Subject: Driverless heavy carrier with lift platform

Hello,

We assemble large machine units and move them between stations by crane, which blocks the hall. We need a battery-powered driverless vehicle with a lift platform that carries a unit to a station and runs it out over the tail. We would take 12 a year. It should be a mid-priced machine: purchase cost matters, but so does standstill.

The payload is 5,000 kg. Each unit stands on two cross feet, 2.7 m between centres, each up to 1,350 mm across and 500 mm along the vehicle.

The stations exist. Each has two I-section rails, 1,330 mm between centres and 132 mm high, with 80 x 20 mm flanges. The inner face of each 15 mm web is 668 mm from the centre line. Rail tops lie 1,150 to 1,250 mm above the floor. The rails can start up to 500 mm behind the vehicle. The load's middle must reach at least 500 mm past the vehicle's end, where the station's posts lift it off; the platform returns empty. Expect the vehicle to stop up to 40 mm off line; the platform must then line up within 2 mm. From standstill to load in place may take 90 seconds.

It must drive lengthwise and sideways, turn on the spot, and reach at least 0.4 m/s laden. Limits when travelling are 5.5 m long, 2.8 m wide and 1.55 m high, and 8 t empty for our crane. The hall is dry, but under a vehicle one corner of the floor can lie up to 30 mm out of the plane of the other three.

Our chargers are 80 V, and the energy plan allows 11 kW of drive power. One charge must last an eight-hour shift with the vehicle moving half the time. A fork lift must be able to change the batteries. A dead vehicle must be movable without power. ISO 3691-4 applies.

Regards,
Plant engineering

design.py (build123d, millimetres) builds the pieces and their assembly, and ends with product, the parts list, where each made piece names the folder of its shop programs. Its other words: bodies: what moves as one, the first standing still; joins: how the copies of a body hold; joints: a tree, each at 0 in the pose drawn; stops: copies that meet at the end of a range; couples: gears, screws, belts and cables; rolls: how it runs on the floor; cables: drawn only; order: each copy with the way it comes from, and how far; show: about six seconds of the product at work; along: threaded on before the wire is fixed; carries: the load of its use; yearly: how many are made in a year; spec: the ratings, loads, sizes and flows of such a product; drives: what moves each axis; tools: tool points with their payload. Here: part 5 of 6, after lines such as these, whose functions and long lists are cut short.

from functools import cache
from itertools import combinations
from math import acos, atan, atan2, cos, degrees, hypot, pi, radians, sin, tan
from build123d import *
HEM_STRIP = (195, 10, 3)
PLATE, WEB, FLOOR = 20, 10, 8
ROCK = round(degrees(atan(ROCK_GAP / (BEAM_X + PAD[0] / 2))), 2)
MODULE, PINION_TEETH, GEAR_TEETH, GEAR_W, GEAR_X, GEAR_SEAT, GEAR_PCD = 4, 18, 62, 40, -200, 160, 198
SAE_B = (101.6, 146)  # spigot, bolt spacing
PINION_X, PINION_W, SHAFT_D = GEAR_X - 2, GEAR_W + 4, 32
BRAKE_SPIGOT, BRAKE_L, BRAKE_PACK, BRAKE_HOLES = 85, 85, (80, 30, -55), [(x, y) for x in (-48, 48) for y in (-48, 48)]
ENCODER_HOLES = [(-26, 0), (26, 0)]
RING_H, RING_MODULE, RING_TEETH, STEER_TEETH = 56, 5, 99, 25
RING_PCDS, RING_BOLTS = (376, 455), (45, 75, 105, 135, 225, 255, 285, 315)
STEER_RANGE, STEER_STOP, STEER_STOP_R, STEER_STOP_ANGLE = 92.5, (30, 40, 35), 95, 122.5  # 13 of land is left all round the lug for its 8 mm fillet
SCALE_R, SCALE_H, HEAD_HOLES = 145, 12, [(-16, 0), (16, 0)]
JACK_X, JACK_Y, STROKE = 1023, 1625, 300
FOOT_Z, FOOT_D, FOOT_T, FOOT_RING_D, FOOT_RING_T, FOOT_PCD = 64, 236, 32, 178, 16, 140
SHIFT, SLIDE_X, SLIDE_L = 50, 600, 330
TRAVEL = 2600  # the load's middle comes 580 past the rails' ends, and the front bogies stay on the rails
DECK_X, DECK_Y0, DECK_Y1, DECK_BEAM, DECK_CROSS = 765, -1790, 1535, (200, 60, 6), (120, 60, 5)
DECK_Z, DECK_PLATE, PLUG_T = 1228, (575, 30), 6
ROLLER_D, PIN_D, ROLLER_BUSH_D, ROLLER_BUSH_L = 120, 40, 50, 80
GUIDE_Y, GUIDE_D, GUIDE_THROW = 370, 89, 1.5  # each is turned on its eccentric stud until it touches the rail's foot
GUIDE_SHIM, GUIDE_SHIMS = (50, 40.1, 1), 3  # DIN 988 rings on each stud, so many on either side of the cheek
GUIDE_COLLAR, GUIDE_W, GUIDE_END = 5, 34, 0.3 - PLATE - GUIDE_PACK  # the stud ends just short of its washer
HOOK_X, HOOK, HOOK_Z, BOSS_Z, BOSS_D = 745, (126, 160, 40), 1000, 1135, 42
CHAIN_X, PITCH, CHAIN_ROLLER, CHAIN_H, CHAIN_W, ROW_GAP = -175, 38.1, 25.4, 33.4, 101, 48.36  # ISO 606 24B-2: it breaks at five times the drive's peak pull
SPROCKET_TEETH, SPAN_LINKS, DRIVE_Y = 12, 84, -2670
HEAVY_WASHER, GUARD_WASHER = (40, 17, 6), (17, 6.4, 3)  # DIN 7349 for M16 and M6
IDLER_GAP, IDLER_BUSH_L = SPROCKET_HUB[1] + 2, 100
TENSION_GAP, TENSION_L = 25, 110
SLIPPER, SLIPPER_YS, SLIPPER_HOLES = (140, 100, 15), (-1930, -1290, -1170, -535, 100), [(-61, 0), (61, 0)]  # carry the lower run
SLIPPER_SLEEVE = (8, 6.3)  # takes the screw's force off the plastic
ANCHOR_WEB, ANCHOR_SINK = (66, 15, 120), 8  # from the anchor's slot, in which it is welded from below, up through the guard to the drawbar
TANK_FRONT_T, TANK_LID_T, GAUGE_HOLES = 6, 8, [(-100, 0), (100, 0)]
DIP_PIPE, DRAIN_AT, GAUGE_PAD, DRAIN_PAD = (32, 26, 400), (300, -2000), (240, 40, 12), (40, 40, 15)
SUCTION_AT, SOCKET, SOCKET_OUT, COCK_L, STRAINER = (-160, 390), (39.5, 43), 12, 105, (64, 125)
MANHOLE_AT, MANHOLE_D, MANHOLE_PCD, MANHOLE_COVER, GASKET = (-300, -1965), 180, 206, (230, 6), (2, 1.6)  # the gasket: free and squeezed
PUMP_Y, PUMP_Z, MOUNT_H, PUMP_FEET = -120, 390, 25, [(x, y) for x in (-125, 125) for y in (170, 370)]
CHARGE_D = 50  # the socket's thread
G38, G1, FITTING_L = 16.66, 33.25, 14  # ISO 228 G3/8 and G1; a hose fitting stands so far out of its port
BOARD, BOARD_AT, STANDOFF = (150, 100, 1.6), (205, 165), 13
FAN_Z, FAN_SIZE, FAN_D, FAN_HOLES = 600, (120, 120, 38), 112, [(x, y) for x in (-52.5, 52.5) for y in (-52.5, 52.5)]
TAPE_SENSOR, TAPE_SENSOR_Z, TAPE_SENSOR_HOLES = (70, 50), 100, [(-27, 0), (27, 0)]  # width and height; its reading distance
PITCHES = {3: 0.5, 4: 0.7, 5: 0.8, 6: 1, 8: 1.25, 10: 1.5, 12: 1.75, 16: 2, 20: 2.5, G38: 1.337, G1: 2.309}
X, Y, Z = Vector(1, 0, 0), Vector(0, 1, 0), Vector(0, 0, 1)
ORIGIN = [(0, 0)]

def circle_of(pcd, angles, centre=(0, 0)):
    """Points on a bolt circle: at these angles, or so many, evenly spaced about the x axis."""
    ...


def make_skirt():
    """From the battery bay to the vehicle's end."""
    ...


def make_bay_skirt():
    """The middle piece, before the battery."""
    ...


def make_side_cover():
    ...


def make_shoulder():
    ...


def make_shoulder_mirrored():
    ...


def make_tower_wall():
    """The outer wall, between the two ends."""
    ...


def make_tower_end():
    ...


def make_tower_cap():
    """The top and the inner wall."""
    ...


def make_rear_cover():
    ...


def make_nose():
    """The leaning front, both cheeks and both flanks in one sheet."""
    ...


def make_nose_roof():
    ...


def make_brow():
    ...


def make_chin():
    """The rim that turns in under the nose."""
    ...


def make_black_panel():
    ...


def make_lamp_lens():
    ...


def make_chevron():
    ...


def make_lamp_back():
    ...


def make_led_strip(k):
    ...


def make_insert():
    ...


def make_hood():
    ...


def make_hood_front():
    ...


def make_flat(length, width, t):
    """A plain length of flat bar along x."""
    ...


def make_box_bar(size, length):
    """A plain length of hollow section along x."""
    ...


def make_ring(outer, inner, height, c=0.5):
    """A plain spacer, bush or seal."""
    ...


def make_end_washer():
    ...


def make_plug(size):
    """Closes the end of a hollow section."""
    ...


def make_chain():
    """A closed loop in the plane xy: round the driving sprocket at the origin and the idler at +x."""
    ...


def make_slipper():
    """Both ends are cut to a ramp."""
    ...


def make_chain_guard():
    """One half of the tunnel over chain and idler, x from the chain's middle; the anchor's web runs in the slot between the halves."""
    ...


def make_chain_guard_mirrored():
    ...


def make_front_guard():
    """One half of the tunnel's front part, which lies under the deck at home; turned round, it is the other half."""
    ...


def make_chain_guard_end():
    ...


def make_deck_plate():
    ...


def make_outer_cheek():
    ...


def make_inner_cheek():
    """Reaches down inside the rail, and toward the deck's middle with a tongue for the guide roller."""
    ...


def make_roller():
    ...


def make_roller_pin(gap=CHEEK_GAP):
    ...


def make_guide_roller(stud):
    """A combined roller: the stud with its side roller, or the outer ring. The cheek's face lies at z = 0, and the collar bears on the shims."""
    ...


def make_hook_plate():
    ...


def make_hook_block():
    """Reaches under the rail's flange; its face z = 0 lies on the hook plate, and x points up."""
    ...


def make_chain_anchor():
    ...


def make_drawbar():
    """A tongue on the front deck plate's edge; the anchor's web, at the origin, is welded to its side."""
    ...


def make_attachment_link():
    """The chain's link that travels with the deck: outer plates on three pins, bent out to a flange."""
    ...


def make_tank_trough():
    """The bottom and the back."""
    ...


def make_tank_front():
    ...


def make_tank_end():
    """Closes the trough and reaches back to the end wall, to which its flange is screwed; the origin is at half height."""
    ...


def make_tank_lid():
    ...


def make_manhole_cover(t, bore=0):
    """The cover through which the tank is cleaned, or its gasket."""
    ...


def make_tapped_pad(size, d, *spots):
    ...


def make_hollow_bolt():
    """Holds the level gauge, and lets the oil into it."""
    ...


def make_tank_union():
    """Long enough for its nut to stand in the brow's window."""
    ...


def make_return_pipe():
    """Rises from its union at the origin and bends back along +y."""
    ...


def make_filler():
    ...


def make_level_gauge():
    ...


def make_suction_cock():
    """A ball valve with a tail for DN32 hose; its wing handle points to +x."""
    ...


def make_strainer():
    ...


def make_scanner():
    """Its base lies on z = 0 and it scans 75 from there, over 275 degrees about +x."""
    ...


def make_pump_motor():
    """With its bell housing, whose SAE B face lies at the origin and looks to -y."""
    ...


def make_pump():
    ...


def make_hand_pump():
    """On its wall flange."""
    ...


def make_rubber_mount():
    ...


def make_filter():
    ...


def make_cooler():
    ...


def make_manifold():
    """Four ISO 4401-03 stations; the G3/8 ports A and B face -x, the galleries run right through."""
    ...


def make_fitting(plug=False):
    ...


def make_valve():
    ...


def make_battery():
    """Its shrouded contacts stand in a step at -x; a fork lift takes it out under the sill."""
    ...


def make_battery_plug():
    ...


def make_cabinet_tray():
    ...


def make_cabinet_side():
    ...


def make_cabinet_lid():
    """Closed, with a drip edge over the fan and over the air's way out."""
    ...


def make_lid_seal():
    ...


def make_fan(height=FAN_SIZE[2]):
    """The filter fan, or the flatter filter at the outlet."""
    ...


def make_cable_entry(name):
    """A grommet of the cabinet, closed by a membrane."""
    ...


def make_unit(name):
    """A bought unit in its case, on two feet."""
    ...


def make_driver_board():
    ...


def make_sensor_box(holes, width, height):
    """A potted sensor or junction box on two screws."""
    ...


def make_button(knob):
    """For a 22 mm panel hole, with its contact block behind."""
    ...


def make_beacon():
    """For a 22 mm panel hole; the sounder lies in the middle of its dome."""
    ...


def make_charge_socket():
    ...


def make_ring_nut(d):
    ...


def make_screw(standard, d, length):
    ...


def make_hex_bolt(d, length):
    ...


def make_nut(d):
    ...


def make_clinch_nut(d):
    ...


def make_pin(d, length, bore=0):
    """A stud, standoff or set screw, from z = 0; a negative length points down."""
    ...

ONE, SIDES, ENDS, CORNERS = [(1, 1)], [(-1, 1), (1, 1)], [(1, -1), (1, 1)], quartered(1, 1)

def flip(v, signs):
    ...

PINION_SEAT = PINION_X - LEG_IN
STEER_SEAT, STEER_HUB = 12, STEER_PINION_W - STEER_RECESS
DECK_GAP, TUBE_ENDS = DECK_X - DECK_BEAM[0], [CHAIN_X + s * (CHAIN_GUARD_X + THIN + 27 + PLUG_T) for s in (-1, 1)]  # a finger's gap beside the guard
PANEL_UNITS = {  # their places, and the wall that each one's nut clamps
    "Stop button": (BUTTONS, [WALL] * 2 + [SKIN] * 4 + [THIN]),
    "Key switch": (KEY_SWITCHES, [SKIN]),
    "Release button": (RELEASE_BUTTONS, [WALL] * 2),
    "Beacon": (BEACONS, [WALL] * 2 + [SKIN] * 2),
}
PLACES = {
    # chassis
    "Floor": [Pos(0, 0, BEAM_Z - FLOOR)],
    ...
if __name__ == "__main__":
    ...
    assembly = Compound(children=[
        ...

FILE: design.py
        *[place * make_roller_pin(IDLER_GAP) for place in PLACES["Idler pin"]],  # Idler pin
        *[place * make_end_washer() for place in PLACES["Idler washer"]],  # Idler washer
        *[place * make_screw("ISO4762", 10, 25) for place in PLACES["Idler screw"]],  # Idler screw
        *[place * make_ring(*HEAVY_WASHER) for place in PLACES["Slider washer"]],  # Slider washer
        *[place * make_screw("ISO4762", 16, 55) for place in PLACES["Slider screw"]],  # Slider screw
        *[place * make_hex_bolt(16, TENSION_L) for place in PLACES["Tension screw"]],  # Tension screw
        *[place * make_nut(16) for place in PLACES["Tension nut"]],  # Tension nut
        *[place * make_chain() for place in PLACES["Chain"]],  # Chain
        *[place * make_slipper() for place in PLACES["Slipper"]],  # Slipper
        *[place * make_ring(SLIPPER_SLEEVE[0] - 0.1, SLIPPER_SLEEVE[1], SLIPPER[2], 0.2) for place in PLACES["Slipper sleeve"]],  # Slipper sleeve
        *[place * make_screw("ISO4762", 6, 25) for place in PLACES["Slipper screw"]],  # Slipper screw
        *[place * make_chain_guard() for place in PLACES["Chain guard"]],  # Chain guard
        *[place * make_chain_guard_mirrored() for place in PLACES["Chain guard mirrored"]],  # Chain guard mirrored
        *[place * make_chain_guard_end() for place in PLACES["Chain guard end"]],  # Chain guard end
        *[place * make_pin(GUARD_WASHER[0], GUARD_WASHER[2], GUARD_WASHER[1]) for place in PLACES["Chain guard washer"]],  # Chain guard washer
        *[place * make_screw("ISO4762", 6, 12) for place in PLACES["Chain guard screw"]],  # Chain guard screw
        *[place * make_front_guard() for place in PLACES["Front guard"]],  # Front guard
        *[place * make_pin(GUARD_WASHER[0], GUARD_WASHER[2], GUARD_WASHER[1]) for place in PLACES["Front guard washer"]],  # Front guard washer
        *[place * make_screw("ISO4762", 6, 12) for place in PLACES["Front guard screw"]],  # Front guard screw
        *[place * make_box_bar(DECK_BEAM, DECK_Y1 - DECK_Y0 - 2 * PLUG_T) for place in PLACES["Deck beam"]],  # Deck beam
        *[place * make_plug(DECK_BEAM) for place in PLACES["Deck plug"]],  # Deck plug
        *[place * make_deck_plate() for place in PLACES["Deck plate"]],  # Deck plate
        *[place * make_box_bar(DECK_CROSS, 2 * DECK_GAP) for place in PLACES["Rear cross tube"]],  # Rear cross tube
        *[place * make_box_bar(DECK_CROSS, DECK_GAP + TUBE_ENDS[0]) for place in PLACES["Short cross tube"]],  # Short cross tube
        *[place * make_box_bar(DECK_CROSS, DECK_GAP - TUBE_ENDS[1]) for place in PLACES["Long cross tube"]],  # Long cross tube
        *[place * make_plug(DECK_CROSS) for place in PLACES["Cross tube plug"]],  # Cross tube plug
        *[place * make_drawbar() for place in PLACES["Drawbar"]],  # Drawbar
        *[place * make_flat(*ANCHOR_WEB) for place in PLACES["Anchor web"]],  # Anchor web
        *[place * make_chain_anchor() for place in PLACES["Chain anchor"]],  # Chain anchor
        *[place * make_attachment_link() for place in PLACES["Attachment link"]],  # Attachment link
        *[place * make_screw("ISO4762", 16, 25) for place in PLACES["Anchor screw"]],  # Anchor screw
        *[place * make_outer_cheek() for place in PLACES["Outer cheek"]],  # Outer cheek
        *[place * make_inner_cheek() for place in PLACES["Inner cheek"]],  # Inner cheek
        *[place * make_ring(BOSS_D - 0.2, 25, 90, 1) for place in PLACES["Hook boss"]],  # Hook boss
        *[place * make_hook_plate() for place in PLACES["Hook plate"]],  # Hook plate
        *[place * make_hook_block() for place in PLACES["Hook block"]],  # Hook block
        *[place * make_screw("ISO4762", 16, 55) for place in PLACES["Hook screw"]],  # Hook screw
        *[place * make_roller() for place in PLACES["Roller"]],  # Roller
        *[place * make_ring(ROLLER_BUSH_D + 0.04, PIN_D + 0.04, ROLLER_BUSH_L) for place in PLACES["Roller bush"]],  # Roller bush
        *[place * make_roller_pin() for place in PLACES["Roller pin"]],  # Roller pin
        *[place * make_end_washer() for place in PLACES["Pin washer"]],  # Pin washer
        *[place * make_screw("ISO4762", 10, 25) for place in PLACES["Pin screw"]],  # Pin screw
        *[place * make_guide_roller(True) for place in PLACES["Guide stud"]],  # Guide stud
        *[place * make_guide_roller(False) for place in PLACES["Guide roller"]],  # Guide roller
        *[place * make_pin(GUIDE_SHIM[0], GUIDE_SHIM[2], GUIDE_SHIM[1]) for place in PLACES["Guide shim"]],  # Guide shim
        *[place * make_end_washer() for place in PLACES["Guide washer"]],  # Guide washer
        *[place * make_screw("ISO7380", 10, 25) for place in PLACES["Guide screw"]],  # Guide screw
        *[place * make_tank_trough() for place in PLACES["Tank trough"]],  # Tank trough
        *[place * make_tank_front() for place in PLACES["Tank front"]],  # Tank front
        *[place * make_tank_end() for place in PLACES["Tank end"]],  # Tank end
        *[place * make_tank_lid() for place in PLACES["Tank lid"]],  # Tank lid
        *[place * make_pin(SOCKET[0], -SOCKET[1], G1) for place in PLACES["Suction socket"]],  # Suction socket
        *[place * make_suction_cock() for place in PLACES["Suction cock"]],  # Suction cock
        *[place * make_strainer() for place in PLACES["Strainer"]],  # Strainer
        *[place * make_manhole_cover(GASKET[0], MANHOLE_D) for place in PLACES["Manhole gasket"]],  # Manhole gasket
        *[place * make_manhole_cover(MANHOLE_COVER[1]) for place in PLACES["Manhole cover"]],  # Manhole cover
        *[place * make_screw("ISO4762", 8, 16) for place in PLACES["Manhole screw"]],  # Manhole screw
        *[place * make_pin(DIP_PIPE[0], -DIP_PIPE[2], DIP_PIPE[1]) for place in PLACES["Dip pipe"]],  # Dip pipe
        *[place * make_tapped_pad(GAUGE_PAD, 12, *GAUGE_HOLES) for place in PLACES["Gauge pad"]],  # Gauge pad
        *[place * make_tapped_pad(DRAIN_PAD, G38, *ORIGIN) for place in PLACES["Drain pad"]],  # Drain pad
        *[place * make_fitting(True) for place in PLACES["Drain plug"]],  # Drain plug
        *[place * make_screw("ISO4762", 6, 10) for place in PLACES["Tank screw"]],  # Tank screw
        *[place * make_level_gauge() for place in PLACES["Level gauge"]],  # Level gauge
        *[place * make_hollow_bolt() for place in PLACES["Gauge screw"]],  # Gauge screw
        *[place * make_filler() for place in PLACES["Filler"]],  # Filler
        *[place * make_tank_union() for place in PLACES["Tank union"]],  # Tank union
        *[place * make_return_pipe() for place in PLACES["Return pipe"]],  # Return pipe
        *[place * make_rubber_mount() for place in PLACES["Rubber mount"]],  # Rubber mount
        *[place * make_pump_motor() for place in PLACES["Pump motor"]],  # Pump motor
        *[place * make_screw("ISO4762", 8, 20) for place in PLACES["Pump motor screw"]],  # Pump motor screw
        *[place * make_pump() for place in PLACES["Pump"]],  # Pump
        *[place * make_screw("ISO4762", 12, 35) for place in PLACES["Pump screw"]],  # Pump screw
        *[place * make_filter() for place in PLACES["Oil filter"]],  # Oil filter
        *[place * make_screw("ISO4762", 8, 16) for place in PLACES["Filter screw"]],  # Filter screw
        *[place * make_hand_pump() for place in PLACES["Hand pump"]],  # Hand pump
        *[place * make_screw("ISO4762", 6, 16) for place in PLACES["Hand pump screw"]],  # Hand pump screw
        *[place * make_cooler() for place in PLACES["Oil cooler"]],  # Oil cooler
        *[place * make_screw("ISO4762", 6, 12) for place in PLACES["Cooler screw"]],  # Cooler screw
        *[place * make_manifold() for place in PLACES["Manifold"]],  # Manifold
        *[place * make_fitting() for place in PLACES["Port fitting"]],  # Port fitting
        *[place * make_fitting(True) for place in PLACES["Port plug"]],  # Port plug
        *[place * make_screw("ISO4762", 8, 110) for place in PLACES["Manifold screw"]],  # Manifold screw
        *[place * make_valve() for place in PLACES["Valve"]],  # Valve
        *[place * make_screw("ISO4762", 5, 30) for place in PLACES["Valve screw"]],  # Valve screw
        *[place * make_battery() for place in PLACES["Battery"]],  # Battery
        *[place * make_screw("ISO4762", 8, 16) for place in PLACES["Battery screw"]],  # Battery screw
        *[place * make_battery_plug() for place in PLACES["Battery plug"]],  # Battery plug
        *[place * make_cabinet_tray() for place in PLACES["Cabinet tray"]],  # Cabinet tray
        *[place * make_cabinet_side() for place in PLACES["Cabinet side"]],  # Cabinet side
        *[place * make_cabinet_lid() for place in PLACES["Cabinet lid"]],  # Cabinet lid
        *[place * make_lid_seal() for place in PLACES["Lid seal"]],  # Lid seal
        *[place * make_clinch_nut(5) for place in PLACES["Unit nut"]],  # Unit nut
        *[place * make_clinch_nut(5) for place in PLACES["Lid nut"]],  # Lid nut
        *[place * make_clinch_nut(4) for place in PLACES["Fan nut"]],  # Fan nut
        *[place * make_fan() for place in PLACES["Cabinet fan"]],  # Cabinet fan
        *[place * make_screw("ISO4762", 4, 45) for place in PLACES["Fan screw"]],  # Fan screw
        *[place * make_fan(FAN_SIZE[2] - 20) for place in PLACES["Outlet filter"]],  # Outlet filter
        *[place * make_screw("ISO4762", 4, 25) for place in PLACES["Outlet screw"]],  # Outlet screw
        *[place * make_screw("ISO4762", 8, 12) for place in PLACES["Cabinet screw"]],  # Cabinet screw
        *[place * make_screw("ISO4762", 5, 12) for place in PLACES["Lid screw"]],  # Lid screw
        *[place * make_cable_entry("Grommet") for place in PLACES["Grommet"]],  # Grommet
        *[place * make_cable_entry("Signal grommet") for place in PLACES["Signal grommet"]],  # Signal grommet
        *[place * make_cable_entry("Motor grommet") for place in PLACES["Motor grommet"]],  # Motor grommet
        *[place * make_cable_entry("Battery grommet") for place in PLACES["Battery grommet"]],  # Battery grommet
        *[place * make_pin(4.2, STANDOFF, 3) for place in PLACES["Standoff"]],  # Standoff
        *[place * make_driver_board() for place in PLACES["Driver board"]],  # Driver board
        *[place * make_screw("ISO4762", 3, 8) for place in PLACES["Board screw"]],  # Board screw
        *[place * make_unit("Inverter") for place in PLACES["Inverter"]],  # Inverter
        *[place * make_unit("Contactor") for place in PLACES["Contactor"]],  # Contactor
        *[place * make_unit("Main fuse") for place in PLACES["Main fuse"]],  # Main fuse
        *[place * make_unit("Precharge unit") for place in PLACES["Precharge unit"]],  # Precharge unit
        *[place * make_unit("Converter") for place in PLACES["Converter"]],  # Converter
        *[place * make_unit("Vehicle controller") for place in PLACES["Vehicle controller"]],  # Vehicle controller
        *[place * make_unit("Safety controller") for place in PLACES["Safety controller"]],  # Safety controller
        *[place * make_screw("ISO4762", 5, 10) for place in PLACES["Unit screw"]],  # Unit screw
        *[place * make_scanner() for place in PLACES["Scanner"]],  # Scanner
        *[place * make_screw("ISO4762", 5, 12) for place in PLACES["Scanner screw"]],  # Scanner screw
        *[place * make_sensor_box((2 * TAPE_SENSOR_HOLES[1][0], 5), *TAPE_SENSOR) for place in PLACES["Tape sensor"]],  # Tape sensor
        *[place * make_screw("ISO4762", 5, 60) for place in PLACES["Tape sensor screw"]],  # Tape sensor screw
        *[place * make_button(40) for place in PLACES["Stop button"]],  # Stop button
        *[place * make_button(28) for place in PLACES["Release button"]],  # Release button
        *[place * make_beacon() for place in PLACES["Beacon"]],  # Beacon
        *[place * make_button(26) for place in PLACES["Key switch"]],  # Key switch
        *[place * make_charge_socket() for place in PLACES["Charge socket"]],  # Charge socket
        *[place * make_ring_nut(CHARGE_D) for place in PLACES["Socket nut"]],  # Socket nut
        *[place * make_ring_nut(22) for place in PLACES["Button nut"]],  # Button nut
        *[place * make_skirt() for place in PLACES["Skirt"]],  # Skirt
        *[place * make_bay_skirt() for place in PLACES["Bay skirt"]],  # Bay skirt
        *[place * make_flat(*HEM_STRIP) for place in PLACES["Hem strip"]],  # Hem strip
        *[place * make_pin(6, 16) for place in PLACES["Skirt stud"]],  # Skirt stud
        *[place * make_nut(6) for place in PLACES["Skirt nut"]],  # Skirt nut
        *[place * make_screw("ISO7380", 6, 10) for place in PLACES["Bay skirt screw"]],  # Bay skirt screw
        *[place * make_side_cover() for place in PLACES["Side cover"]],  # Side cover
        *[place * make_shoulder() for place in PLACES["Shoulder"]],  # Shoulder
        *[place * make_shoulder_mirrored() for place in PLACES["Shoulder mirrored"]],  # Shoulder mirrored
        *[place * make_tower_wall() for place in PLACES["Tower wall"]],  # Tower wall
        *[place * make_tower_end() for place in PLACES["Tower end"]],  # Tower end
        *[place * make_tower_cap() for place in PLACES["Tower cap"]],  # Tower cap
        *[place * make_screw("ISO7380", 6, 10) for place in PLACES["Lip screw"]],  # Lip screw
        *[place * make_screw("ISO7380", 6, 12) for place in PLACES["Slope screw"]],  # Slope screw
        *[place * make_rear_cover() for place in PLACES["Rear cover"]],  # Rear cover
        *[place * make_screw("ISO7380", 6, 10) for place in PLACES["Rear screw"]],  # Rear screw
        *[place * make_nose() for place in PLACES["Nose"]],  # Nose
        *[place * make_nose_roof() for place in PLACES["Nose roof"]],  # Nose roof
        *[place * make_brow() for place in PLACES["Brow"]],  # Brow
        *[place * make_chin() for place in PLACES["Chin"]],  # Chin
        *[place * make_black_panel() for place in PLACES["Black panel"]],  # Black panel
        *[place * make_lamp_lens() for place in PLACES["Lamp lens"]],  # Lamp lens
        *[place * make_chevron() for place in PLACES["Chevron"]],  # Chevron
        *[place * make_lamp_back() for place in PLACES["Lamp back"]],  # Lamp back
        *[place * make_led_strip(0) for place in PLACES["Short LED strip"]],  # Short LED strip
        *[place * make_led_strip(1) for place in PLACES["Long LED strip"]],  # Long LED strip
        *[place * make_pin(4, 12) for place in PLACES["Lamp stud"]],  # Lamp stud
        *[place * make_nut(4) for place in PLACES["Lamp nut"]],  # Lamp nut
        *[place * make_insert() for place in PLACES["Insert"]],  # Insert
        *[place * make_screw("ISO7380", 6, 12) for place in PLACES["Nose screw"]],  # Nose screw
        *[place * make_hood() for place in PLACES["Hood"]],  # Hood
        *[place * make_hood_front() for place in PLACES["Hood front"]],  # Hood front
        *[place * make_screw("ISO7380", 6, 12) for place in PLACES["Hood screw"]],  # Hood screw
    ])

# ---------------------------------------------------------------- materials, finishes and bought units

S235, S355, DC01, C45, ALLOY, BRONZE, NBR = "mild steel S235", "structural steel S355", "steel DC01", "steel C45", "alloy steel 42CrMo4", "phosphor bronze", "rubber NBR"
CASE = "case-hardening steel 16MnCr5"
BLUE, GREY, LIGHT, YELLOW, BLACK, FRAME, HUB = "#0aa9f5 paint", "#a9b7c2 paint", "#d9dde0 paint", "#eaa812 paint", "#1b1b1e paint", "#26282c paint", "#b9b4b2 paint"
ZINC, STEEL, BLACKENED, RUBBER = "zinc steel", "steel", "blackened steel", "black rubber"
SLEWING = "sealed four-point slewing bearing 505 x 342 x 56, outside gear m5 z99"
STEERING = "hydraulic gear motor: orbital motor 25 cm3 with 120 bar port reliefs, self-releasing brake, planetary gearbox 20:1, 600 N m"
ORBITAL = "orbital hydraulic motor 100 cm3, 190 N m, SAE B, with 140 bar cross-port relief, counterbalance and brake shuttle valves and a bypass screw"
BRAKE = "spring-applied, pressure-released multi-disc brake 400 N m, with two release screws"
TYRE = "polyurethane tread 400 x 200, 93 Shore A, 5500 kg, cast and bonded onto the wheel by a wheel coater"
TAPER = "tapered roller bearing 32016, 80 x 125 x 29"
CYLINDER = "hydraulic cylinder 50/28 x 100 with spherical eyes, holding valve and position sensor"
DECK_DRIVE = "hydraulic gear motor: orbital motor 200 cm3 with port reliefs, self-releasing brake, bevel planetary gearbox 12:1, 4200 N m, absolute encoder"
CHAIN = f"roller chain ISO 606 24B-2, 280 kN, {2 * SPAN_LINKS + SPROCKET_TEETH} links, with a bolted attachment link"
FITTING = "straight hose fitting G3/8 with bonded seal, 315 bar"
PLUG = "blanking plug G3/8 with bonded seal, 315 bar"
PILLOW = "pillow block bearing UCP212"
GUIDE = "combined roller 89 mm on an eccentric 40 mm stud, with adjustable side roller"
UNION = "two-way rotary union G3/8 250 bar with a four-way slip ring 24 V 2 A"
PLUGGED_BRONZE = "self-lubricating graphite-plugged bronze"


def made(folder, material, finish, **more):
    return {"folder": folder, "material": material, "finish": finish, **more}


def bought(name, grams, finish, **more):
    return {"bought": name, "grams": grams, "finish": finish, **more}


def thread(d, start, end, male=False, pitch=None):
    return {"male": male, "d": d, "pitch": pitch or PITCHES.get(d, 3), "from": list(start), "to": list(end)}


def tapped(d, spots, z0, z1):
    return [thread(d, (*p, z0), (*p, z1)) for p in spots]


def screwed(d, end, pitch=None):
    return [thread(d, (0, 0, 0), (0, 0, end), True, pitch)]


SHAFT_END = tapped(10, ORIGIN, PINION_SEAT + PINION_W - 1, PINION_SEAT + PINION_W - 25)

PIECES = {
    # chassis
    "Floor": made("floor", S235, FRAME),
    "Main beam": made("main_beam", S355, FRAME),
    "Pivot plate": made("pivot_plate", S355, FRAME),
    "Jack beam sole": made("jack_beam_sole", S355, FRAME),
    "Jack beam web": made("jack_beam_web", S355, FRAME),
    "Jack beam top": made("jack_beam_top", S355, FRAME),
    "Tow eye": made("tow_eye", S355, FRAME),
    "Cross beam": made("cross_beam", S355, FRAME),
    "Cross beam plug": made("cross_beam_plug", S235, FRAME),
    "Pedestal": made("pedestal", S355, FRAME),
    "Fixed lug": made("shift_lug", S355, FRAME),
    "Axle packer": made("axle_packer", S235, FRAME),
    "Rock stop": made("rock_stop", S235, FRAME),
    "Rest post": made("rest_post", S355, FRAME),
    "Rest cap": made("rest_cap", S235, FRAME),
    "Battery guide": made("battery_guide", S235, FRAME),
    "Sensor post": made("sensor_post", S355, FRAME),
    "Sensor plate": made("sensor_plate", S235, FRAME),
    "Scanner tab": made("scanner_tab", S235, FRAME),
    "Rear scanner tab": made("rear_scanner_tab", S235, FRAME),
    "Bay wall": made("bay_wall", S235, BLUE),
    "End wall": made("end_wall", S235, BLUE),
    "Sill": made("sill", S235, BLUE),
    "Front shoulder wall": made("front_shoulder_wall", S235, BLUE),
    "Rear shoulder wall": made("rear_shoulder_wall", S235, BLUE),
    "Cleat": made("cleat", S235, BLUE),
    "Nose cleat": made("cleat", S235, BLUE),
    "Nose tab": made("nose_tab", S235, BLUE),
    "Skirt tab": made("skirt_tab", S235, BLUE),
    "Bay tab": made("nose_tab", S235, BLUE),
    "Pivot plate grommet": bought("edge protection ring for a 120 mm hole in 20 mm plate", 70, RUBBER, material="rubber EPDM"),
    "Web grommet": bought("edge protection ring for a 120 mm hole in 10 mm plate", 50, RUBBER, material="rubber EPDM"),
    "Wall grommet": bought("edge protection ring for a 120 mm hole in 6 mm plate", 40, RUBBER, material="rubber EPDM"),
    # axle beams
    "Axle sole": made("axle_sole", S355, FRAME),
    "Steering plate": made("steering_plate", S355, FRAME),
    "Steering plate mirrored": made("steering_plate_mirrored", S355, FRAME),
    "Axle web": made("axle_web", S355, FRAME),
    "Axle top": made("axle_top", S355, FRAME),
    "Pivot boss": made("pivot_boss", S355, FRAME),
    "Pivot bush": bought(f"flanged {PLUGGED_BRONZE} bush 60 x 75 x 80", 1160, BRONZE, material=BRONZE),
    "Pivot pin": made("pivot_pin", ALLOY, BLACKENED),
    "Pivot screw": {"bought": "ISO4762 M10x30"},
    "Steer stop": made("steer_stop", S355, FRAME),
    "Read head": bought("two-channel safety read head, absolute 14 bit, PL d, CANopen Safety, 24 V 2 W", 90, BLACK, threads=tapped(5, HEAD_HOLES, 0, -14)),
    "Read head screw": {"bought": "ISO4762 M5x30"},
    "Junction box": bought("M12 CAN junction box 4-way 24 V 4 A IP67", 180, BLACK),
    "Junction screw": {"bought": "ISO4762 M5x25"},
    "Cable clip": bought("screw-on cable clip for 6 mm", 3, "black plastic", material="PA6"),
    "Clip screw": {"bought": "ISO4762 M5x10"},
    "Axle grommet": bought("edge protection ring for a 100 mm hole in 10 mm plate", 40, RUBBER, material="rubber EPDM"),
    # forks and steering
    "Fork plate": made("fork_plate", S355, YELLOW),
    "Inner leg": made("inner_leg", S355, YELLOW),
    "Outer leg": made("outer_leg", S355, YELLOW),
    "Steer lug": made("steer_stop", S355, YELLOW),
    "Union rotor": bought(UNION, 3200, STEEL),
    "Union housing": bought(UNION, 4300, BLACK),
    "Union screw": {"bought": "ISO4762 M8x25"},
    "Steer scale": bought("magnetic absolute scale ring 298 x 250", 1100, STEEL),
    "Scale screw": {"bought": "ISO4762 M5x16"},
    "Slewing gear ring": bought(SLEWING, 17000, STEEL, material=ALLOY, threads=tapped(16, circle_of(RING_PCDS[1], RING_BOLTS), 0, 30)),
    "Slewing inner ring": bought(SLEWING, 14000, STEEL, material=ALLOY, threads=tapped(16, circle_of(RING_PCDS[0], RING_BOLTS), RING_H, RING_H - 30)),
    "Fork bolt": {"bought": "ISO4762 M16x45"},
    "Ring bolt": {"bought": "ISO4762 M16x45"},
    "Steering motor": bought(STEERING, 30000, BLACK),
    "Steering shaft": bought(STEERING, 2000, STEEL, material=ALLOY, threads=tapped(10, ORIGIN, STEER_SEAT + STEER_HUB - 1, STEER_SEAT + STEER_HUB - 25)),
    "Steer pinion": made("steer_pinion", CASE, BLACKENED),
    "Steer washer": made("end_washer", S235, ZINC),
    "Steer pinion screw": {"bought": "ISO4762 M10x25"},
    "Steering motor screw": {"bought": "ISO4762 M12x35"},
    # wheels and their drives
    "Hub sleeve": made("hub_sleeve", S355, HUB),
    "Hub disc": made("hub_disc", S355, HUB),
    "Rim": made("rim", S355, HUB),
    "Gear flange": made("gear_flange", S355, HUB),
    "Tyre": bought(TYRE, 12000, "#e59a12 plastic", material="TPU"),
    "Bearing cup": bought(TAPER, 450, STEEL, material="bearing steel 100Cr6"),
    "Bearing cone": bought(TAPER, 820, STEEL, material="bearing steel 100Cr6"),
    "Hub seal": bought("radial shaft seal 95 x 125 x 12 NBR", 70, RUBBER, material=NBR),
    "Axle spacer": made("axle_spacer", C45, STEEL),
    "Cone spacer": made("cone_spacer", S355, STEEL),
    "Wheel gear": made("wheel_gear", CASE, BLACKENED),
    "Gear screw": {"bought": "ISO4762 M12x55"},
    "Axle": made("axle", ALLOY, STEEL),
    "Axle cap": made("axle_cap", S235, ZINC),
    "Cap screw": {"bought": "ISO4762 M16x40", "finish": BLACKENED},
    "Wheel motor": bought(ORBITAL, 13000, BLACK),
    "Motor shaft": bought(ORBITAL, 1400, STEEL, material=ALLOY, threads=SHAFT_END),
    "Drive pinion": made("wheel_pinion", CASE, BLACKENED),
    "Drive washer": made("end_washer", S235, ZINC),
    "Drive pinion screw": {"bought": "ISO4762 M10x25"},
    "Motor screw": {"bought": "ISO4762 M12x45", "finish": BLACKENED},
    "Brake": bought(BRAKE, 6000, BLACK, threads=tapped(4, ENCODER_HOLES, -BRAKE_L, 10 - BRAKE_L)),
    "Brake shaft": bought(BRAKE, 1500, STEEL, material=ALLOY, threads=SHAFT_END),
    "Brake pinion": made("wheel_pinion", CASE, BLACKENED),
    "Brake washer": made("end_washer", S235, ZINC),
    "Brake pinion screw": {"bought": "ISO4762 M10x25"},
    "Brake screw": {"bought": "ISO4762 M10x35"},
    "Wheel encoder": bought("bearingless safety encoder, speed and position by CANopen Safety, 24 V 1 W IP67", 110, BLACK),
    "Encoder screw": {"bought": "ISO4762 M4x12"},
    "Guard": made("guard", DC01, BLACK),
    "Guard back": made("guard_back", DC01, BLACK),
    "Guard screw": {"bought": "ISO4762 M8x16"},
    # jacks
    "Barrel": made("barrel", S355, YELLOW),
    "Jack flange": made("jack_flange", S355, YELLOW),
    "Jack cap": made("jack_cap", S355, YELLOW),
    "Gland": made("gland", C45, YELLOW),
    "Rod bush": made("rod_bush", BRONZE, BRONZE),
    "Rod seal": bought("hydraulic rod seal 90 x 103 x 12 polyurethane", 25, RUBBER, material="TPU"),
    "Wiper": bought("press-in wiper 90 x 100 x 7", 20, RUBBER, material=NBR),
    "Gland ring": {"bought": "ORING 122x3.5"},
    "Gland screw": {"bought": "ISO4762 M10x35"},
    "Rod": made("rod", C45, "chrome"),
    "Rod ring": {"bought": "ORING 45x3"},
    "Piston": made("piston", "ductile iron", STEEL),
    "Piston seal": bought("double-acting piston seal 125 x 110 x 16", 55, RUBBER, material=NBR),
    "Guide strip": bought("piston guide strip 30 x 2.5, fabric and resin, cut for a 125 bore", 35, "grey plastic", material="phenolic laminate"),
    "Piston screw": {"bought": "ISO4762 M20x100"},
    "Foot stud": made("foot_stud", ALLOY, ZINC),
    "Stud screw": {"bought": "ISO4762 M16x80"},
    "Foot lid": made("foot_lid", C45, ZINC),
    "Foot ring": made("foot_ring", C45, ZINC),
    "Foot": made("foot", C45, ZINC),
    "Foot screw": {"bought": "ISO4762 M10x50"},
    "Grease nipple": bought("extended grease nipple M8", 35, BLACKENED, threads=screwed(8, -9)),
    "Jack fitting": bought(FITTING, 45, ZINC, threads=screwed(G38, -10)),
    "Jack bolt": {"bought": "ISO4762 M16x60", "finish": BLACKENED},
    "Holding valve": bought("flange-mounted dual counterbalance valve G3/8 210 bar", 1600, ZINC),
    "Holding valve screw": {"bought": "ISO4762 M8x60"},
    "Stroke sensor": bought("contactless in-cylinder microwave position sensor 300 mm with port seal, CANopen 24 V 1 W", 300, STEEL, threads=screwed(20, -16)),
    # side shift and rail frame
    "Slide pad": bought(f"{PLUGGED_BRONZE} wear plate 300 x 150 x 10", 3500, BRONZE, material=BRONZE),
    "Slide shim": made("slide_shim", DC01, STEEL),
    "Pad screw": {"bought": "ISO10642 M8x25"},
    "Rest shim": made("rest_shim", DC01, STEEL),
    "Rest pad": bought(f"{PLUGGED_BRONZE} wear plate 80 x 60 x 10", 370, BRONZE, material=BRONZE),
    "Rest screw": {"bought": "ISO10642 M8x25"},
    "Gib": made("gib", C45, BLACKENED),
    "Gib screw": {"bought": "ISO4762 M12x70"},
    "Shift cylinder": bought(CYLINDER, 4200, BLACK),
    "Shift rod": bought(CYLINDER, 1600, "chrome"),
    "Fixed eye bolt": {"bought": "ISO4762 M20x70"},
    "Fixed eye nut": {"bought": "ISO7040 M20"},
    "Rod eye bolt": {"bought": "ISO4762 M20x70"},
    "Rod eye nut": {"bought": "ISO7040 M20"},
    "Carrier": made("carrier", S355, BLACK),
    "Carrier plug": made("carrier_plug", S235, BLACK),
    "Shoe": made("shoe", S355, BLACK),
    "Moving lug": made("shift_lug", S355, BLACK),
    "Tie": made("tie", S355, BLACK),
    "Tie plug": made("tie_plug", S235, BLACK),
    "Rest shoe": made("rest_shoe", S355, BLACK),
    "Rail foot": made("rail_flange", S355, BLACK),
    "Rail web": made("rail_web", S355, BLACK),
    "Rail head": made("rail_head", S355, BLACK),
    "Riser": made("riser", S355, BLACK),
    "Head beam": made("head_beam", S355, BLACK),
    "Tip pad": made("tip_pad", S235, BLACK),
    "Drive plate": made("drive_plate", S355, BLACK),
    "Pillow riser": made("pillow_riser", S235, BLACK),
    "Idler bed": made("idler_bed", S355, BLACK),
    "Tension lug": made("tension_lug", S355, BLACK),
    "Slipper arm": made("slipper_arm", S235, BLACK),

    "Guard post": made("guard_post", S235, BLACK),
    "Buffer bar": made("buffer_bar", S355, BLACK),
    "Deck stop": made("deck_stop", S235, BLACKENED),
    "Stop screw": {"bought": "ISO4762 M16x40", "finish": BLACKENED},
    # chain drive
    "Deck motor": bought(DECK_DRIVE, 62000, BLACK),
    "Deck shaft": bought(DECK_DRIVE, 14000, STEEL, material=ALLOY),
    "Deck motor bolt": {"bought": "ISO4762 M16x45", "finish": BLACKENED},
    "Drive sprocket": made("drive_sprocket", C45, BLACKENED),
    "Sprocket set screw": {"bought": "ISO4026 M10x16"},
    "Pillow block": bought(PILLOW, 4000, BLACK),
    "Pillow ring": bought(PILLOW, 900, STEEL),
    "Pillow shim": made("pillow_shim", DC01, STEEL),
    "Pillow washer": bought("heavy washer DIN 7349 M16, 17 x 40 x 6, hardened", 48, ZINC),
    "Pillow screw": {"bought": "ISO4762 M16x60"},
    "Idler slider": made("idler_slider", S355, BLACK),
    "Idler cheek": made("idler_cheek", S355, BLACK),
    "Idler sprocket": made("idler_sprocket", C45, BLACKENED),
    "Idler bush": bought(f"{PLUGGED_BRONZE} bush 40 x 50 x 100", 580, BRONZE, material=BRONZE),
    "Idler pin": made("idler_pin", ALLOY, BLACKENED),
    "Idler washer": made("end_washer", S235, ZINC),
    "Idler screw": {"bought": "ISO4762 M10x25"},
    "Slider washer": bought("heavy washer DIN 7349 M16, 17 x 40 x 6, hardened", 48, ZINC),
    "Slider screw": {"bought": "ISO4762 M16x55"},
    "Tension screw": {"bought": "ISO4017 M16x110"},
    "Tension nut": {"bought": "ISO4032 M16"},
    "Chain": bought(CHAIN, 92600, BLACKENED, material=ALLOY),
    "Slipper": made("slipper", "HDPE", "black plastic"),
    "Slipper sleeve": bought("compression limiter 8 x 6.3 x 15 for M6", 2, ZINC),
    "Slipper screw": {"bought": "ISO4762 M6x25"},
    "Chain guard": made("chain_guard", DC01, BLACK),
    "Chain guard mirrored": made("chain_guard_mirrored", DC01, BLACK),
    "Chain guard end": made("chain_guard_end", DC01, BLACK),
    "Chain guard washer": bought("heavy washer DIN 7349 M6, 6.4 x 17 x 3", 5, ZINC),
    "Chain guard screw": {"bought": "ISO4762 M6x12"},
    "Front guard": made("front_guard", DC01, BLACK),
    "Front guard washer": bought("heavy washer DIN 7349 M6, 6.4 x 17 x 3", 5, ZINC),
    "Front guard screw": {"bought": "ISO4762 M6x12"},
    # deck
    "Deck beam": made("deck_beam", S355, BLACK),
    "Deck plug": made("deck_plug", S235, BLACK),
    "Deck plate": made("deck_plate", S355, BLACK),
    "Rear cross tube": made("rear_cross_tube", S355, BLACK),
    "Short cross tube": made("short_cross_tube", S355, BLACK),
    "Long cross tube": made("long_cross_tube", S355, BLACK),
    "Cross tube plug": made("cross_tube_plug", S235, BLACK),
    "Drawbar": made("drawbar", S355, BLACK),
    "Anchor web": made("anchor_web", S355, BLACK),
    "Chain anchor": made("chain_anchor", S355, BLACK),
    "Attachment link": bought(CHAIN, 1500, BLACKENED, material=ALLOY),
    "Anchor screw": {"bought": "ISO4762 M16x25", "finish": BLACKENED},
    "Outer cheek": made("outer_cheek", S355, BLACK),
    "Inner cheek": made("inner_cheek", S355, BLACK),
    "Hook boss": made("hook_boss", S355, BLACK),
    "Hook plate": made("hook_plate", S355, BLACK),
    "Hook block": made("hook_block", C45, BLACKENED),
    "Hook screw": {"bought": "ISO4762 M16x55", "finish": BLACKENED},
    "Roller": made("roller", C45, BLACKENED),
    "Roller bush": bought(f"{PLUGGED_BRONZE} bush 40 x 50 x 80", 460, BRONZE, material=BRONZE),
    "Roller pin": made("roller_pin", ALLOY, BLACKENED),
    "Pin washer": made("end_washer", S235, ZINC),
    "Pin screw": {"bought": "ISO4762 M10x25"},
    "Guide stud": bought(GUIDE, 900, STEEL, threads=tapped(10, [(-GUIDE_THROW, 0)], GUIDE_END, GUIDE_END + 24)),
    "Guide roller": bought(GUIDE, 1050, STEEL),
    "Guide shim": bought("shim ring DIN 988 40 x 50 x 1", 5.5, STEEL),
    "Guide washer": made("end_washer", S235, ZINC),
    "Guide screw": {"bought": "ISO7380 M10x25"},  # its low head passes the buffer bar
    # hydraulics
    "Tank trough": made("tank_trough", DC01, FRAME),
    "Tank front": made("tank_front", S235, FRAME),
    "Tank end": made("tank_end", DC01, FRAME),
    "Tank lid": made("tank_lid", S235, FRAME),
    "Suction socket": bought("steel weld-in socket DIN 2986 G1", 130, FRAME, material=S235, threads=tapped(G1, ORIGIN, 0, -SOCKET[1])),
    "Suction cock": bought("full-bore ball valve G1 with a barbed tail for DN32 hose", 520, "brass", threads=screwed(G1, -16)),
    "Strainer": bought("suction strainer G1, 125 um, 65 L/min", 250, ZINC, threads=screwed(G1, -16)),
    "Manhole gasket": bought("flange gasket 230 x 180 x 2 NBR", 40, RUBBER, material=NBR),
    "Manhole cover": made("manhole_cover", S235, FRAME),
    "Manhole screw": {"bought": "ISO4762 M8x16"},
    "Dip pipe": made("dip_pipe", S235, FRAME),
    "Gauge pad": made("gauge_pad", S235, FRAME),
    "Drain pad": made("drain_pad", S235, FRAME),
    "Drain plug": bought(PLUG, 35, ZINC, threads=screwed(G38, -10)),
    "Tank screw": {"bought": "ISO4762 M6x10"},
    "Level gauge": bought("oil level gauge 200 mm with level and temperature switch 24 V", 350, "#1c3f8c plastic"),
    "Gauge screw": bought("hollow bolt M12 x 40 with seals, for an oil level gauge", 35, ZINC, threads=[thread(12, (0, 0, -22), (0, 0, -40), True)]),
    "Filler": bought("filler breather M24x1.5, 10 um", 200, BLACK, threads=screwed(24, -14, 1.5)),
    "Tank union": bought("long cutting-ring union 25S to M24x1.5", 450, ZINC, threads=screwed(24, -12, 1.5)),
    "Return pipe": made("return_pipe", S235, BLACK),
    "Rubber mount": bought("rubber mount 40 x 25 M8, stud and tapped end", 70, RUBBER, threads=screwed(8, -FLOOR) + tapped(8, ORIGIN, MOUNT_H, MOUNT_H - 12)),
    "Pump motor": bought("pump motor 80 V, 11 kW from 1700 to 3000 rpm, with bell housing and coupling", 68000, "dark blue paint", threads=[thread(12, (s * SAE_B[1] / 2, 0, 0), (s * SAE_B[1] / 2, 24, 0)) for s in (-1, 1)]),
    "Pump motor screw": {"bought": "ISO4762 M8x20"},
    "Pump": bought("internal gear pump 22 cm3, 3000 rpm, SAE B, with check valve and 160 bar relief valve", 14000, BLACK),
    "Pump screw": {"bought": "ISO4762 M12x35"},
    "Oil filter": bought("pressure filter 10 um 80 L/min G3/4 with pressure sensor", 4500, BLACK),
    "Filter screw": {"bought": "ISO4762 M8x16"},
    "Hand pump": bought("double-acting hydraulic hand pump 12 cm3 with lever, check valves and 100 bar relief valve", 4500, BLACK),
    "Hand pump screw": {"bought": "ISO4762 M6x16"},
    "Oil cooler": bought("oil cooler 5 kW at 40 K with guarded fan 24 V 80 W", 7000, BLACK),
    "Cooler screw": {"bought": "ISO4762 M6x12"},
    "Manifold": made("manifold", "aluminium 6061-T6", "aluminium"),
    "Port fitting": bought(FITTING, 45, ZINC, threads=screwed(G38, -10)),
    "Port plug": bought(PLUG, 35, ZINC, threads=screwed(G38, -10)),
    "Manifold screw": {"bought": "ISO4762 M8x110"},
    "Valve": bought("proportional 4/3 valve ISO 4401-03, A and B drained at rest, 24 V 0.8 A coils, with screw-in manual overrides, compensator and seals", 2100, BLACK),
    "Valve screw": {"bought": "ISO4762 M5x30"},
    # electrics
    "Battery": bought("LiFePO4 battery 80 V 280 Ah with fork pockets, self-powered BMS on CAN with key and charger wake inputs, thermistors, fuse, load and charge contactors and shrouded sockets", 350000, "dark grey paint"),
    "Battery screw": {"bought": "ISO4762 M8x16"},
    "Battery plug": bought("battery plug 80 V 320 A with pilot contacts", 900, BLACK, material="PA6-GF30"),
    "Cabinet tray": made("cabinet_tray", DC01, LIGHT),
    "Cabinet side": made("cabinet_side", DC01, LIGHT),
    "Cabinet lid": made("cabinet_lid", DC01, LIGHT),
    "Lid seal": bought("self-adhesive EPDM foam tape 3 mm, laid as a frame", 25, RUBBER, material="foam"),
    "Unit nut": {"bought": "CLINCH M5"},
    "Lid nut": {"bought": "CLINCH M5"},
    "Fan nut": {"bought": "CLINCH M4"},
    "Cabinet fan": bought("guarded filter fan 120 x 120 x 38, 24 V 5 W, 60 m3/h", 350, BLACK),
    "Fan screw": {"bought": "ISO4762 M4x45"},
    "Outlet filter": bought("louvred outlet filter 120 x 120, IP54", 90, BLACK),
    "Outlet screw": {"bought": "ISO4762 M4x25"},
    "Cabinet screw": {"bought": "ISO4762 M8x12"},
    "Lid screw": {"bought": "ISO4762 M5x12"},
    "Grommet": bought("membrane cable entry grommet IP65 for a 63 mm hole and 6 cables", 35, RUBBER, material=NBR),
    "Signal grommet": bought("membrane cable entry grommet IP65 for a 63 mm hole and 15 cables", 35, RUBBER, material=NBR),
    "Motor grommet": bought("membrane cable entry grommet IP65 for a 63 mm hole and 10 cables", 35, RUBBER, material=NBR),
    "Battery grommet": bought("membrane cable entry grommet IP65 for a 63 mm hole and 3 cables", 35, RUBBER, material=NBR),
    "Standoff": {"bought": "STANDOFF M3x13"},
    "Driver board": made("driver_board", "FR4", "green plastic"),
    "Board screw": {"bought": "ISO4762 M3x8"},
    "Inverter": bought("motor inverter 80 V 250 A with safe torque off, CAN", 3500, "aluminium"),
    "Contactor": bought("main contactor 80 V 250 A with mirror contact and terminal covers, coil 24 V 0.5 A", 700, BLACK),
    "Main fuse": bought("covered fuse holder 80 V with two 200 A fuses in, and a 250 A, a 16 A and a 5 A fuse out", 500, BLACK),
    "Precharge unit": bought("precharge relay 80 V 10 A with a 22 ohm 50 W resistor, coil 24 V 0.1 A", 200, "aluminium"),
    "Converter": bought("DC converter 80 V to 24 V 25 A, fused outputs", 1200, "aluminium"),
    "Vehicle controller": bought("vehicle and navigation controller 24 V 25 W with radio and inclinometer, CAN", 1300, "aluminium"),
    "Safety controller": bought("two-channel safety controller 24 V 8 W with four fused 5 A and three 1 A safe outputs, contactor feedback, CANopen Safety", 700, "yellow plastic"),
    "Unit screw": {"bought": "ISO4762 M5x10"},
    "Scanner": bought("safety laser scanner 275 degrees, 5.5 m protective field, 24 V 7 W", 1150, "black plastic"),
    "Scanner screw": {"bought": "ISO4762 M5x12"},
    "Tape sensor": bought("optical code-tape camera, x, y and angle, reading distance 100 +/- 30 mm, CANopen 24 V 6 W", 250, BLACK),
    "Tape sensor screw": {"bought": "ISO4762 M5x60", "finish": BLACKENED},
    "Stop button": bought("emergency stop button 22 mm, 2 NC, 24 V 3 A", 70, "red plastic", threads=screwed(22, -18, 1.5)),
    "Release button": bought("push button 22 mm, 2 NO, 24 V 3 A", 60, "blue plastic", threads=screwed(22, -18, 1.5)),
    "Beacon": bought("panel LED flashing lamp 65 mm, amber, with 100 dB sounder, 24 V 2 W", 110, "orange plastic", threads=screwed(22, -18, 1.5)),
    "Key switch": bought("key switch 22 mm, three poles, 110 V DC 1 A", 90, BLACK, threads=screwed(22, -18, 1.5)),
    "Charge socket": bought("touch-proof panel charging socket 80 V 160 A with pilot contact and cap", 450, BLACK, threads=screwed(CHARGE_D, -20, 1.5)),
    "Socket nut": bought("ring nut M50x1.5", 30, BLACK, threads=[thread(CHARGE_D, (0, 0, 0), (0, 0, 7), pitch=1.5)]),
    "Button nut": bought("ring nut M22x1.5", 8, BLACK, threads=[thread(22, (0, 0, 0), (0, 0, 7), pitch=1.5)]),
    # covers
    "Skirt": made("skirt", DC01, GREY),
    "Bay skirt": made("bay_skirt", DC01, GREY),
    "Hem strip": made("hem_strip", S235, GREY),
    "Skirt stud": {"bought": "STUD M6x16", "finish": GREY},
    "Skirt nut": {"bought": "ISO4032 M6"},
    "Bay skirt screw": {"bought": "ISO7380 M6x10", "finish": ZINC},
    "Side cover": made("side_cover", DC01, LIGHT),
    "Shoulder": made("shoulder", DC01, BLUE),
    "Shoulder mirrored": made("shoulder_mirrored", DC01, BLUE),
    "Tower wall": made("tower_wall", DC01, GREY),
    "Tower end": made("tower_end", DC01, GREY),
    "Tower cap": made("tower_cap", DC01, GREY),
    "Lip screw": {"bought": "ISO7380 M6x10", "finish": ZINC},
    "Slope screw": {"bought": "ISO7380 M6x12", "finish": ZINC},
    "Rear cover": made("rear_cover", DC01, BLUE),
    "Rear screw": {"bought": "ISO7380 M6x10", "finish": ZINC},
    "Nose": made("nose", DC01, BLUE),
    "Nose roof": made("nose_roof", DC01, BLUE),
    "Brow": made("brow", DC01, BLUE),
    "Chin": made("chin", DC01, BLUE),
    "Black panel": made("black_panel", "acrylic", "black plastic"),
    "Lamp lens": made("lamp_lens", "acrylic", "#0a23a8 plastic"),
    "Chevron": made("chevron", "acrylic", "#e4ecff plastic"),
    "Lamp back": made("lamp_back", DC01, LIGHT),
    "Short LED strip": bought("self-adhesive LED strip, blue-white, 24 V 1.5 W", 5, "white plastic"),
    "Long LED strip": bought("self-adhesive LED strip, blue-white, 24 V 3 W", 10, "white plastic"),
    "Lamp stud": {"bought": "STUD M4x12"},
    "Lamp nut": {"bought": "ISO4032 M4"},
    "Insert": made("insert", DC01, BLACK),
    "Nose screw": {"bought": "ISO7380 M6x12", "finish": ZINC},
    "Hood": made("hood", DC01, GREY),
    "Hood front": made("hood_front", DC01, GREY),
    "Hood screw": {"bought": "ISO7380 M6x12", "finish": ZINC},
}


def every(*pieces):
    return [f"{piece}-{n + 1}" for piece in pieces for n in range(len(PLACES[piece]))]


def share(k, parts, *pieces):
    """The copies of these pieces that belong to one of so many corners, sides or ends."""
    return [copy for piece in pieces for n, copy in enumerate(every(piece)) if n * parts // len(PLACES[piece]) == k]


def place_of(copy):
    piece, _, n = copy.rpartition("-")
    return PLACES[piece][int(n) - 1]


def in_corner(k, *pieces):
    return [copy for copy in every(*pieces) if all(c * s > 0 for c, s in zip(place_of(copy).position, CORNERS[k]))]


def nuts_of(copies):
    """The ring nuts of these buttons, switches and beacons."""
    return [nut for nut, copy in zip(every("Button nut"), every(*PANEL_UNITS)) if copy in copies]


def listed(v):
    return [round(c, 4) for c in Vector(v)]


def at(copy):
    return listed(place_of(copy).position)


# ---------------------------------------------------------------- bodies and joints

NAMES = ["front right", "front left", "rear right", "rear left"]
CARRIERS = ["chassis", "chassis", "rear axle", "rear axle"]
SHOULDERS = ["Shoulder-1", "Shoulder mirrored-1", "Shoulder mirrored-2", "Shoulder-2"]
AXLE_ENDS = ["Steering plate-1", "Steering plate mirrored-1", "Steering plate mirrored-2", "Steering plate-2"]
AXLE_BEAM = ["Axle sole", "Steering plate", "Steering plate mirrored", "Axle web", "Axle top", "Pivot boss", "Pivot bush", "Steer stop", "Read head", "Read head screw", "Junction box", "Junction screw", "Cable clip", "Clip screw", "Axle grommet",
             "Slewing inner ring", "Ring bolt", "Union housing", "Steering motor", "Steering motor screw"]
CORNER_BODIES = {
    "fork": ["Fork plate", "Inner leg", "Outer leg", "Steer lug", "Union rotor", "Union screw", "Steer scale", "Scale screw", "Slewing gear ring", "Fork bolt", "Bearing cone", "Axle spacer", "Cone spacer", "Axle", "Axle cap", "Cap screw",
             "Wheel motor", "Motor screw", "Brake", "Brake screw", "Wheel encoder", "Encoder screw", "Guard", "Guard back", "Guard screw"],
    "wheel": ["Hub sleeve", "Hub disc", "Rim", "Gear flange", "Tyre", "Bearing cup", "Hub seal", "Wheel gear", "Gear screw"],
    "drive pinion": ["Motor shaft", "Drive pinion", "Drive washer", "Drive pinion screw"],
    "brake pinion": ["Brake shaft", "Brake pinion", "Brake washer", "Brake pinion screw"],
    "steer pinion": ["Steering shaft", "Steer pinion", "Steer washer", "Steer pinion screw"],
    "ram": ["Rod", "Rod ring", "Piston", "Piston seal", "Guide strip", "Piston screw", "Foot stud", "Stud screw"],
    "foot": ["Foot lid", "Foot ring", "Foot", "Foot screw", "Grease nipple"],
}
BODIES = {
    "chassis": every("Floor", "Main beam"),
    "rear axle": share(1, 2, *AXLE_BEAM),
    **{f"{name} {body}": share(k, 4, *pieces) for k, name in enumerate(NAMES) for body, pieces in CORNER_BODIES.items()},
    "rail frame": every("Carrier", "Carrier plug", "Shoe", "Moving lug", "Shift rod", "Rod eye bolt", "Rod eye nut", "Tie", "Tie plug", "Rest shoe", "Rail foot", "Rail web", "Rail head", "Riser", "Head beam", "Tip pad", "Drive plate",
                        "Pillow riser", "Idler bed", "Tension lug", "Guard post", "Buffer bar", "Deck motor", "Deck motor bolt", "Pillow block", "Pillow shim", "Pillow washer", "Pillow screw", "Idler slider",
                        "Idler cheek", "Idler pin", "Idler washer", "Idler screw", "Slider washer", "Slider screw", "Tension screw", "Tension nut", "Chain", "Slipper arm", "Slipper", "Slipper sleeve", "Slipper screw",
                        "Chain guard", "Chain guard mirrored", "Chain guard end", "Chain guard washer", "Chain guard screw", "Front guard", "Front guard washer", "Front guard screw", "Hood", "Hood front", "Hood screw")
    + share(0, 2, "Deck stop", "Stop screw") + ["Stop button-7", *nuts_of(["Stop button-7"])],
    "deck": every("Deck beam", "Deck plug", "Deck plate", "Rear cross tube", "Short cross tube", "Long cross tube", "Cross tube plug", "Drawbar", "Anchor web", "Chain anchor", "Attachment link", "Anchor screw", "Outer cheek", "Inner cheek",
                  "Hook boss", "Hook plate", "Hook block", "Hook screw", "Roller pin", "Pin washer", "Pin screw", "Guide stud", "Guide shim", "Guide washer", "Guide screw") + share(1, 2, "Deck stop", "Stop screw"),
    "drive sprocket": every("Deck shaft", "Drive sprocket", "Sprocket set screw", "Pillow ring"),
    "idler": every("Idler sprocket", "Idler bush"),
    **{f"roller {k + 1}": share(k, 8, "Roller", "Roller bush") for k in range(8)},
    **{f"guide roller {k + 1}": share(k, 4, "Guide roller") for k in range(4)},
}


def hinge(name, base, moves, copy, axis, **more):
    return {"name": name, "type": "hinge", "on": base, "moves": moves, "at": at(copy), "axis": listed(axis), **more}


def slide(name, base, moves, copy, axis, lo, hi):
    return {"name": name, "type": "slide", "on": base, "moves": moves, "at": at(copy), "axis": listed(axis), "range": [lo, hi]}


# The chassis hangs on a pin from each beam. The front beam bears on two packers that are fitted to it, and so stands still with the chassis.
JOINTS = [hinge("axle rock", "chassis", "rear axle", "Pivot boss-2", Y, range=[-ROCK, ROCK], holds_by="load")]
STOPS = [{"joint": "axle rock", "at": s * ROCK, "between": ["Axle sole-2", f"Rock stop-{n}"]} for s, n in ((-1, 1), (1, 2))]
COUPLES, DRIVES = [], []
for k, name in enumerate(NAMES):
    n = k + 1
    JOINTS += [
        hinge(f"{name} steering", CARRIERS[k], f"{name} fork", f"Slewing gear ring-{n}", Z, range=[-STEER_RANGE, STEER_RANGE]),
        hinge(f"{name} steer pinion", CARRIERS[k], f"{name} steer pinion", f"Steer pinion-{n}", Z),
        hinge(f"{name} wheel", f"{name} fork", f"{name} wheel", f"Tyre-{n}", X),
        hinge(f"{name} drive pinion", f"{name} fork", f"{name} drive pinion", f"Drive pinion-{n}", X),
        hinge(f"{name} brake pinion", f"{name} fork", f"{name} brake pinion", f"Brake pinion-{n}", X),
        slide(f"{name} jack", "chassis", f"{name} ram", f"Rod bush-{n}", -Z, 0, STROKE),
        {"name": f"{name} swivel", "type": "ball", "on": f"{name} ram", "moves": f"{name} foot", "at": listed(flip((JACK_X, JACK_Y, FOOT_Z + FOOT_T + FOOT_RING_T), CORNERS[k])),
         "axis": listed(Z), "slack": True},  # a crowned head with play, which has no one centre
    ]
    STOPS += [{"joint": f"{name} jack", "at": end, "between": [f"Piston-{n}", f"{stop}-{n}"]} for end, stop in ((0, "Jack cap"), (STROKE, "Gland"))]
    COUPLES += [
        {"follows": f"{name} steer pinion", "drive": f"{name} steering", "ratio": -RING_TEETH / STEER_TEETH, "between": [f"Steer pinion-{n}", f"Slewing gear ring-{n}"]},
        {"follows": f"{name} drive pinion", "drive": f"{name} wheel", "ratio": -GEAR_TEETH / PINION_TEETH, "between": [f"Drive pinion-{n}", f"Wheel gear-{n}"]},
        {"follows": f"{name} brake pinion", "drive": f"{name} wheel", "ratio": -GEAR_TEETH / PINION_TEETH, "between": [f"Brake pinion-{n}", f"Wheel gear-{n}"]},
    ]
    DRIVES += [  # the jack's "brake" is its holding valve
        {"joint": f"{name} steering", "by": [f"Steering motor-{n}", f"Steering shaft-{n}"], "rated": 1500, "peak": 2200, "speed": 15, "brake": True},
        {"joint": f"{name} wheel", "by": [f"Wheel motor-{n}", f"Motor shaft-{n}"], "rated": 470, "peak": 620, "speed": 144, "brake": True},
        {"joint": f"{name} jack", "by": [f"Barrel-{n}", f"Piston-{n}"], "rated": 80000, "peak": 120000, "speed": 12, "brake": True},
    ]
JOINTS += [
    slide("side shift", "chassis", "rail frame", "Shoe-1", X, -SHIFT, SHIFT),
    slide("deck travel", "rail frame", "deck", "Guide roller-1", Y, 0, TRAVEL),
    hinge("drive sprocket", "rail frame", "drive sprocket", "Drive sprocket-1", -X),
    hinge("idler", "rail frame", "idler", "Idler sprocket-1", -X),
    *[hinge(f"roller {n}", "deck", f"roller {n}", f"Roller-{n}", X) for n in range(1, 9)],
    *[hinge(f"guide roller {n}", "deck", f"guide roller {n}", f"Guide roller-{n}", X) for n in range(1, 5)],
]
STOPS += [{"joint": "side shift", "at": s * SHIFT, "between": ["Shift rod-1", "Shift cylinder-1"]} for s in (-1, 1)]
STOPS += [{"joint": "deck travel", "at": 0, "between": ["Guide roller-1", "Deck stop-1"]}, {"joint": "deck travel", "at": TRAVEL, "between": ["Deck stop-3", "Buffer bar-1"]}]
COUPLES += [
    {"follows": "drive sprocket", "drive": "deck travel", "ratio": 360 / (SPROCKET_TEETH * PITCH), "between": ["Drive sprocket-1", "Attachment link-1"], "belt": "Chain-1"},
    # The rear rollers run on onto the station's rails, and the guide rollers carry the deck over the gap; both are left to turn freely
    *[{"follows": f"roller {n + 1}", "drive": "deck travel", "between": [f"Roller-{n + 1}", f"Rail head-{n // 2 + 1}"], "friction": True} for n in range(4)],
    {"follows": "idler", "drive": "drive sprocket", "between": ["Idler sprocket-1", "Drive sprocket-1"], "belt": "Chain-1"},
]
DRIVES += [
    {"joint": "side shift", "by": ["Shift cylinder-1", "Shift rod-1"], "rated": 30000, "peak": 43000, "speed": 10, "brake": True},
    {"joint": "deck travel", "by": ["Deck motor-1", "Deck shaft-1"], "rated": 50000, "peak": 56000, "speed": 80, "brake": True},  # what the drive could pull; its port reliefs, set to 25 bar, leave 13 kN
]


# ---------------------------------------------------------------- joins


def joined(how, piece, to, pick=None):
    """Each copy of a piece with its copy of another: in step with each other, or as pick says."""
    mine, theirs = every(piece), every(to)
    return [[copy, theirs[pick(n) if pick else n * len(theirs) // len(mine)], how] for n, copy in enumerate(mine)]


def to_all(how, piece, to):
    return [[a, b, how] for a in every(piece) for b in every(to)]


def by_side(n):
    return n % 2
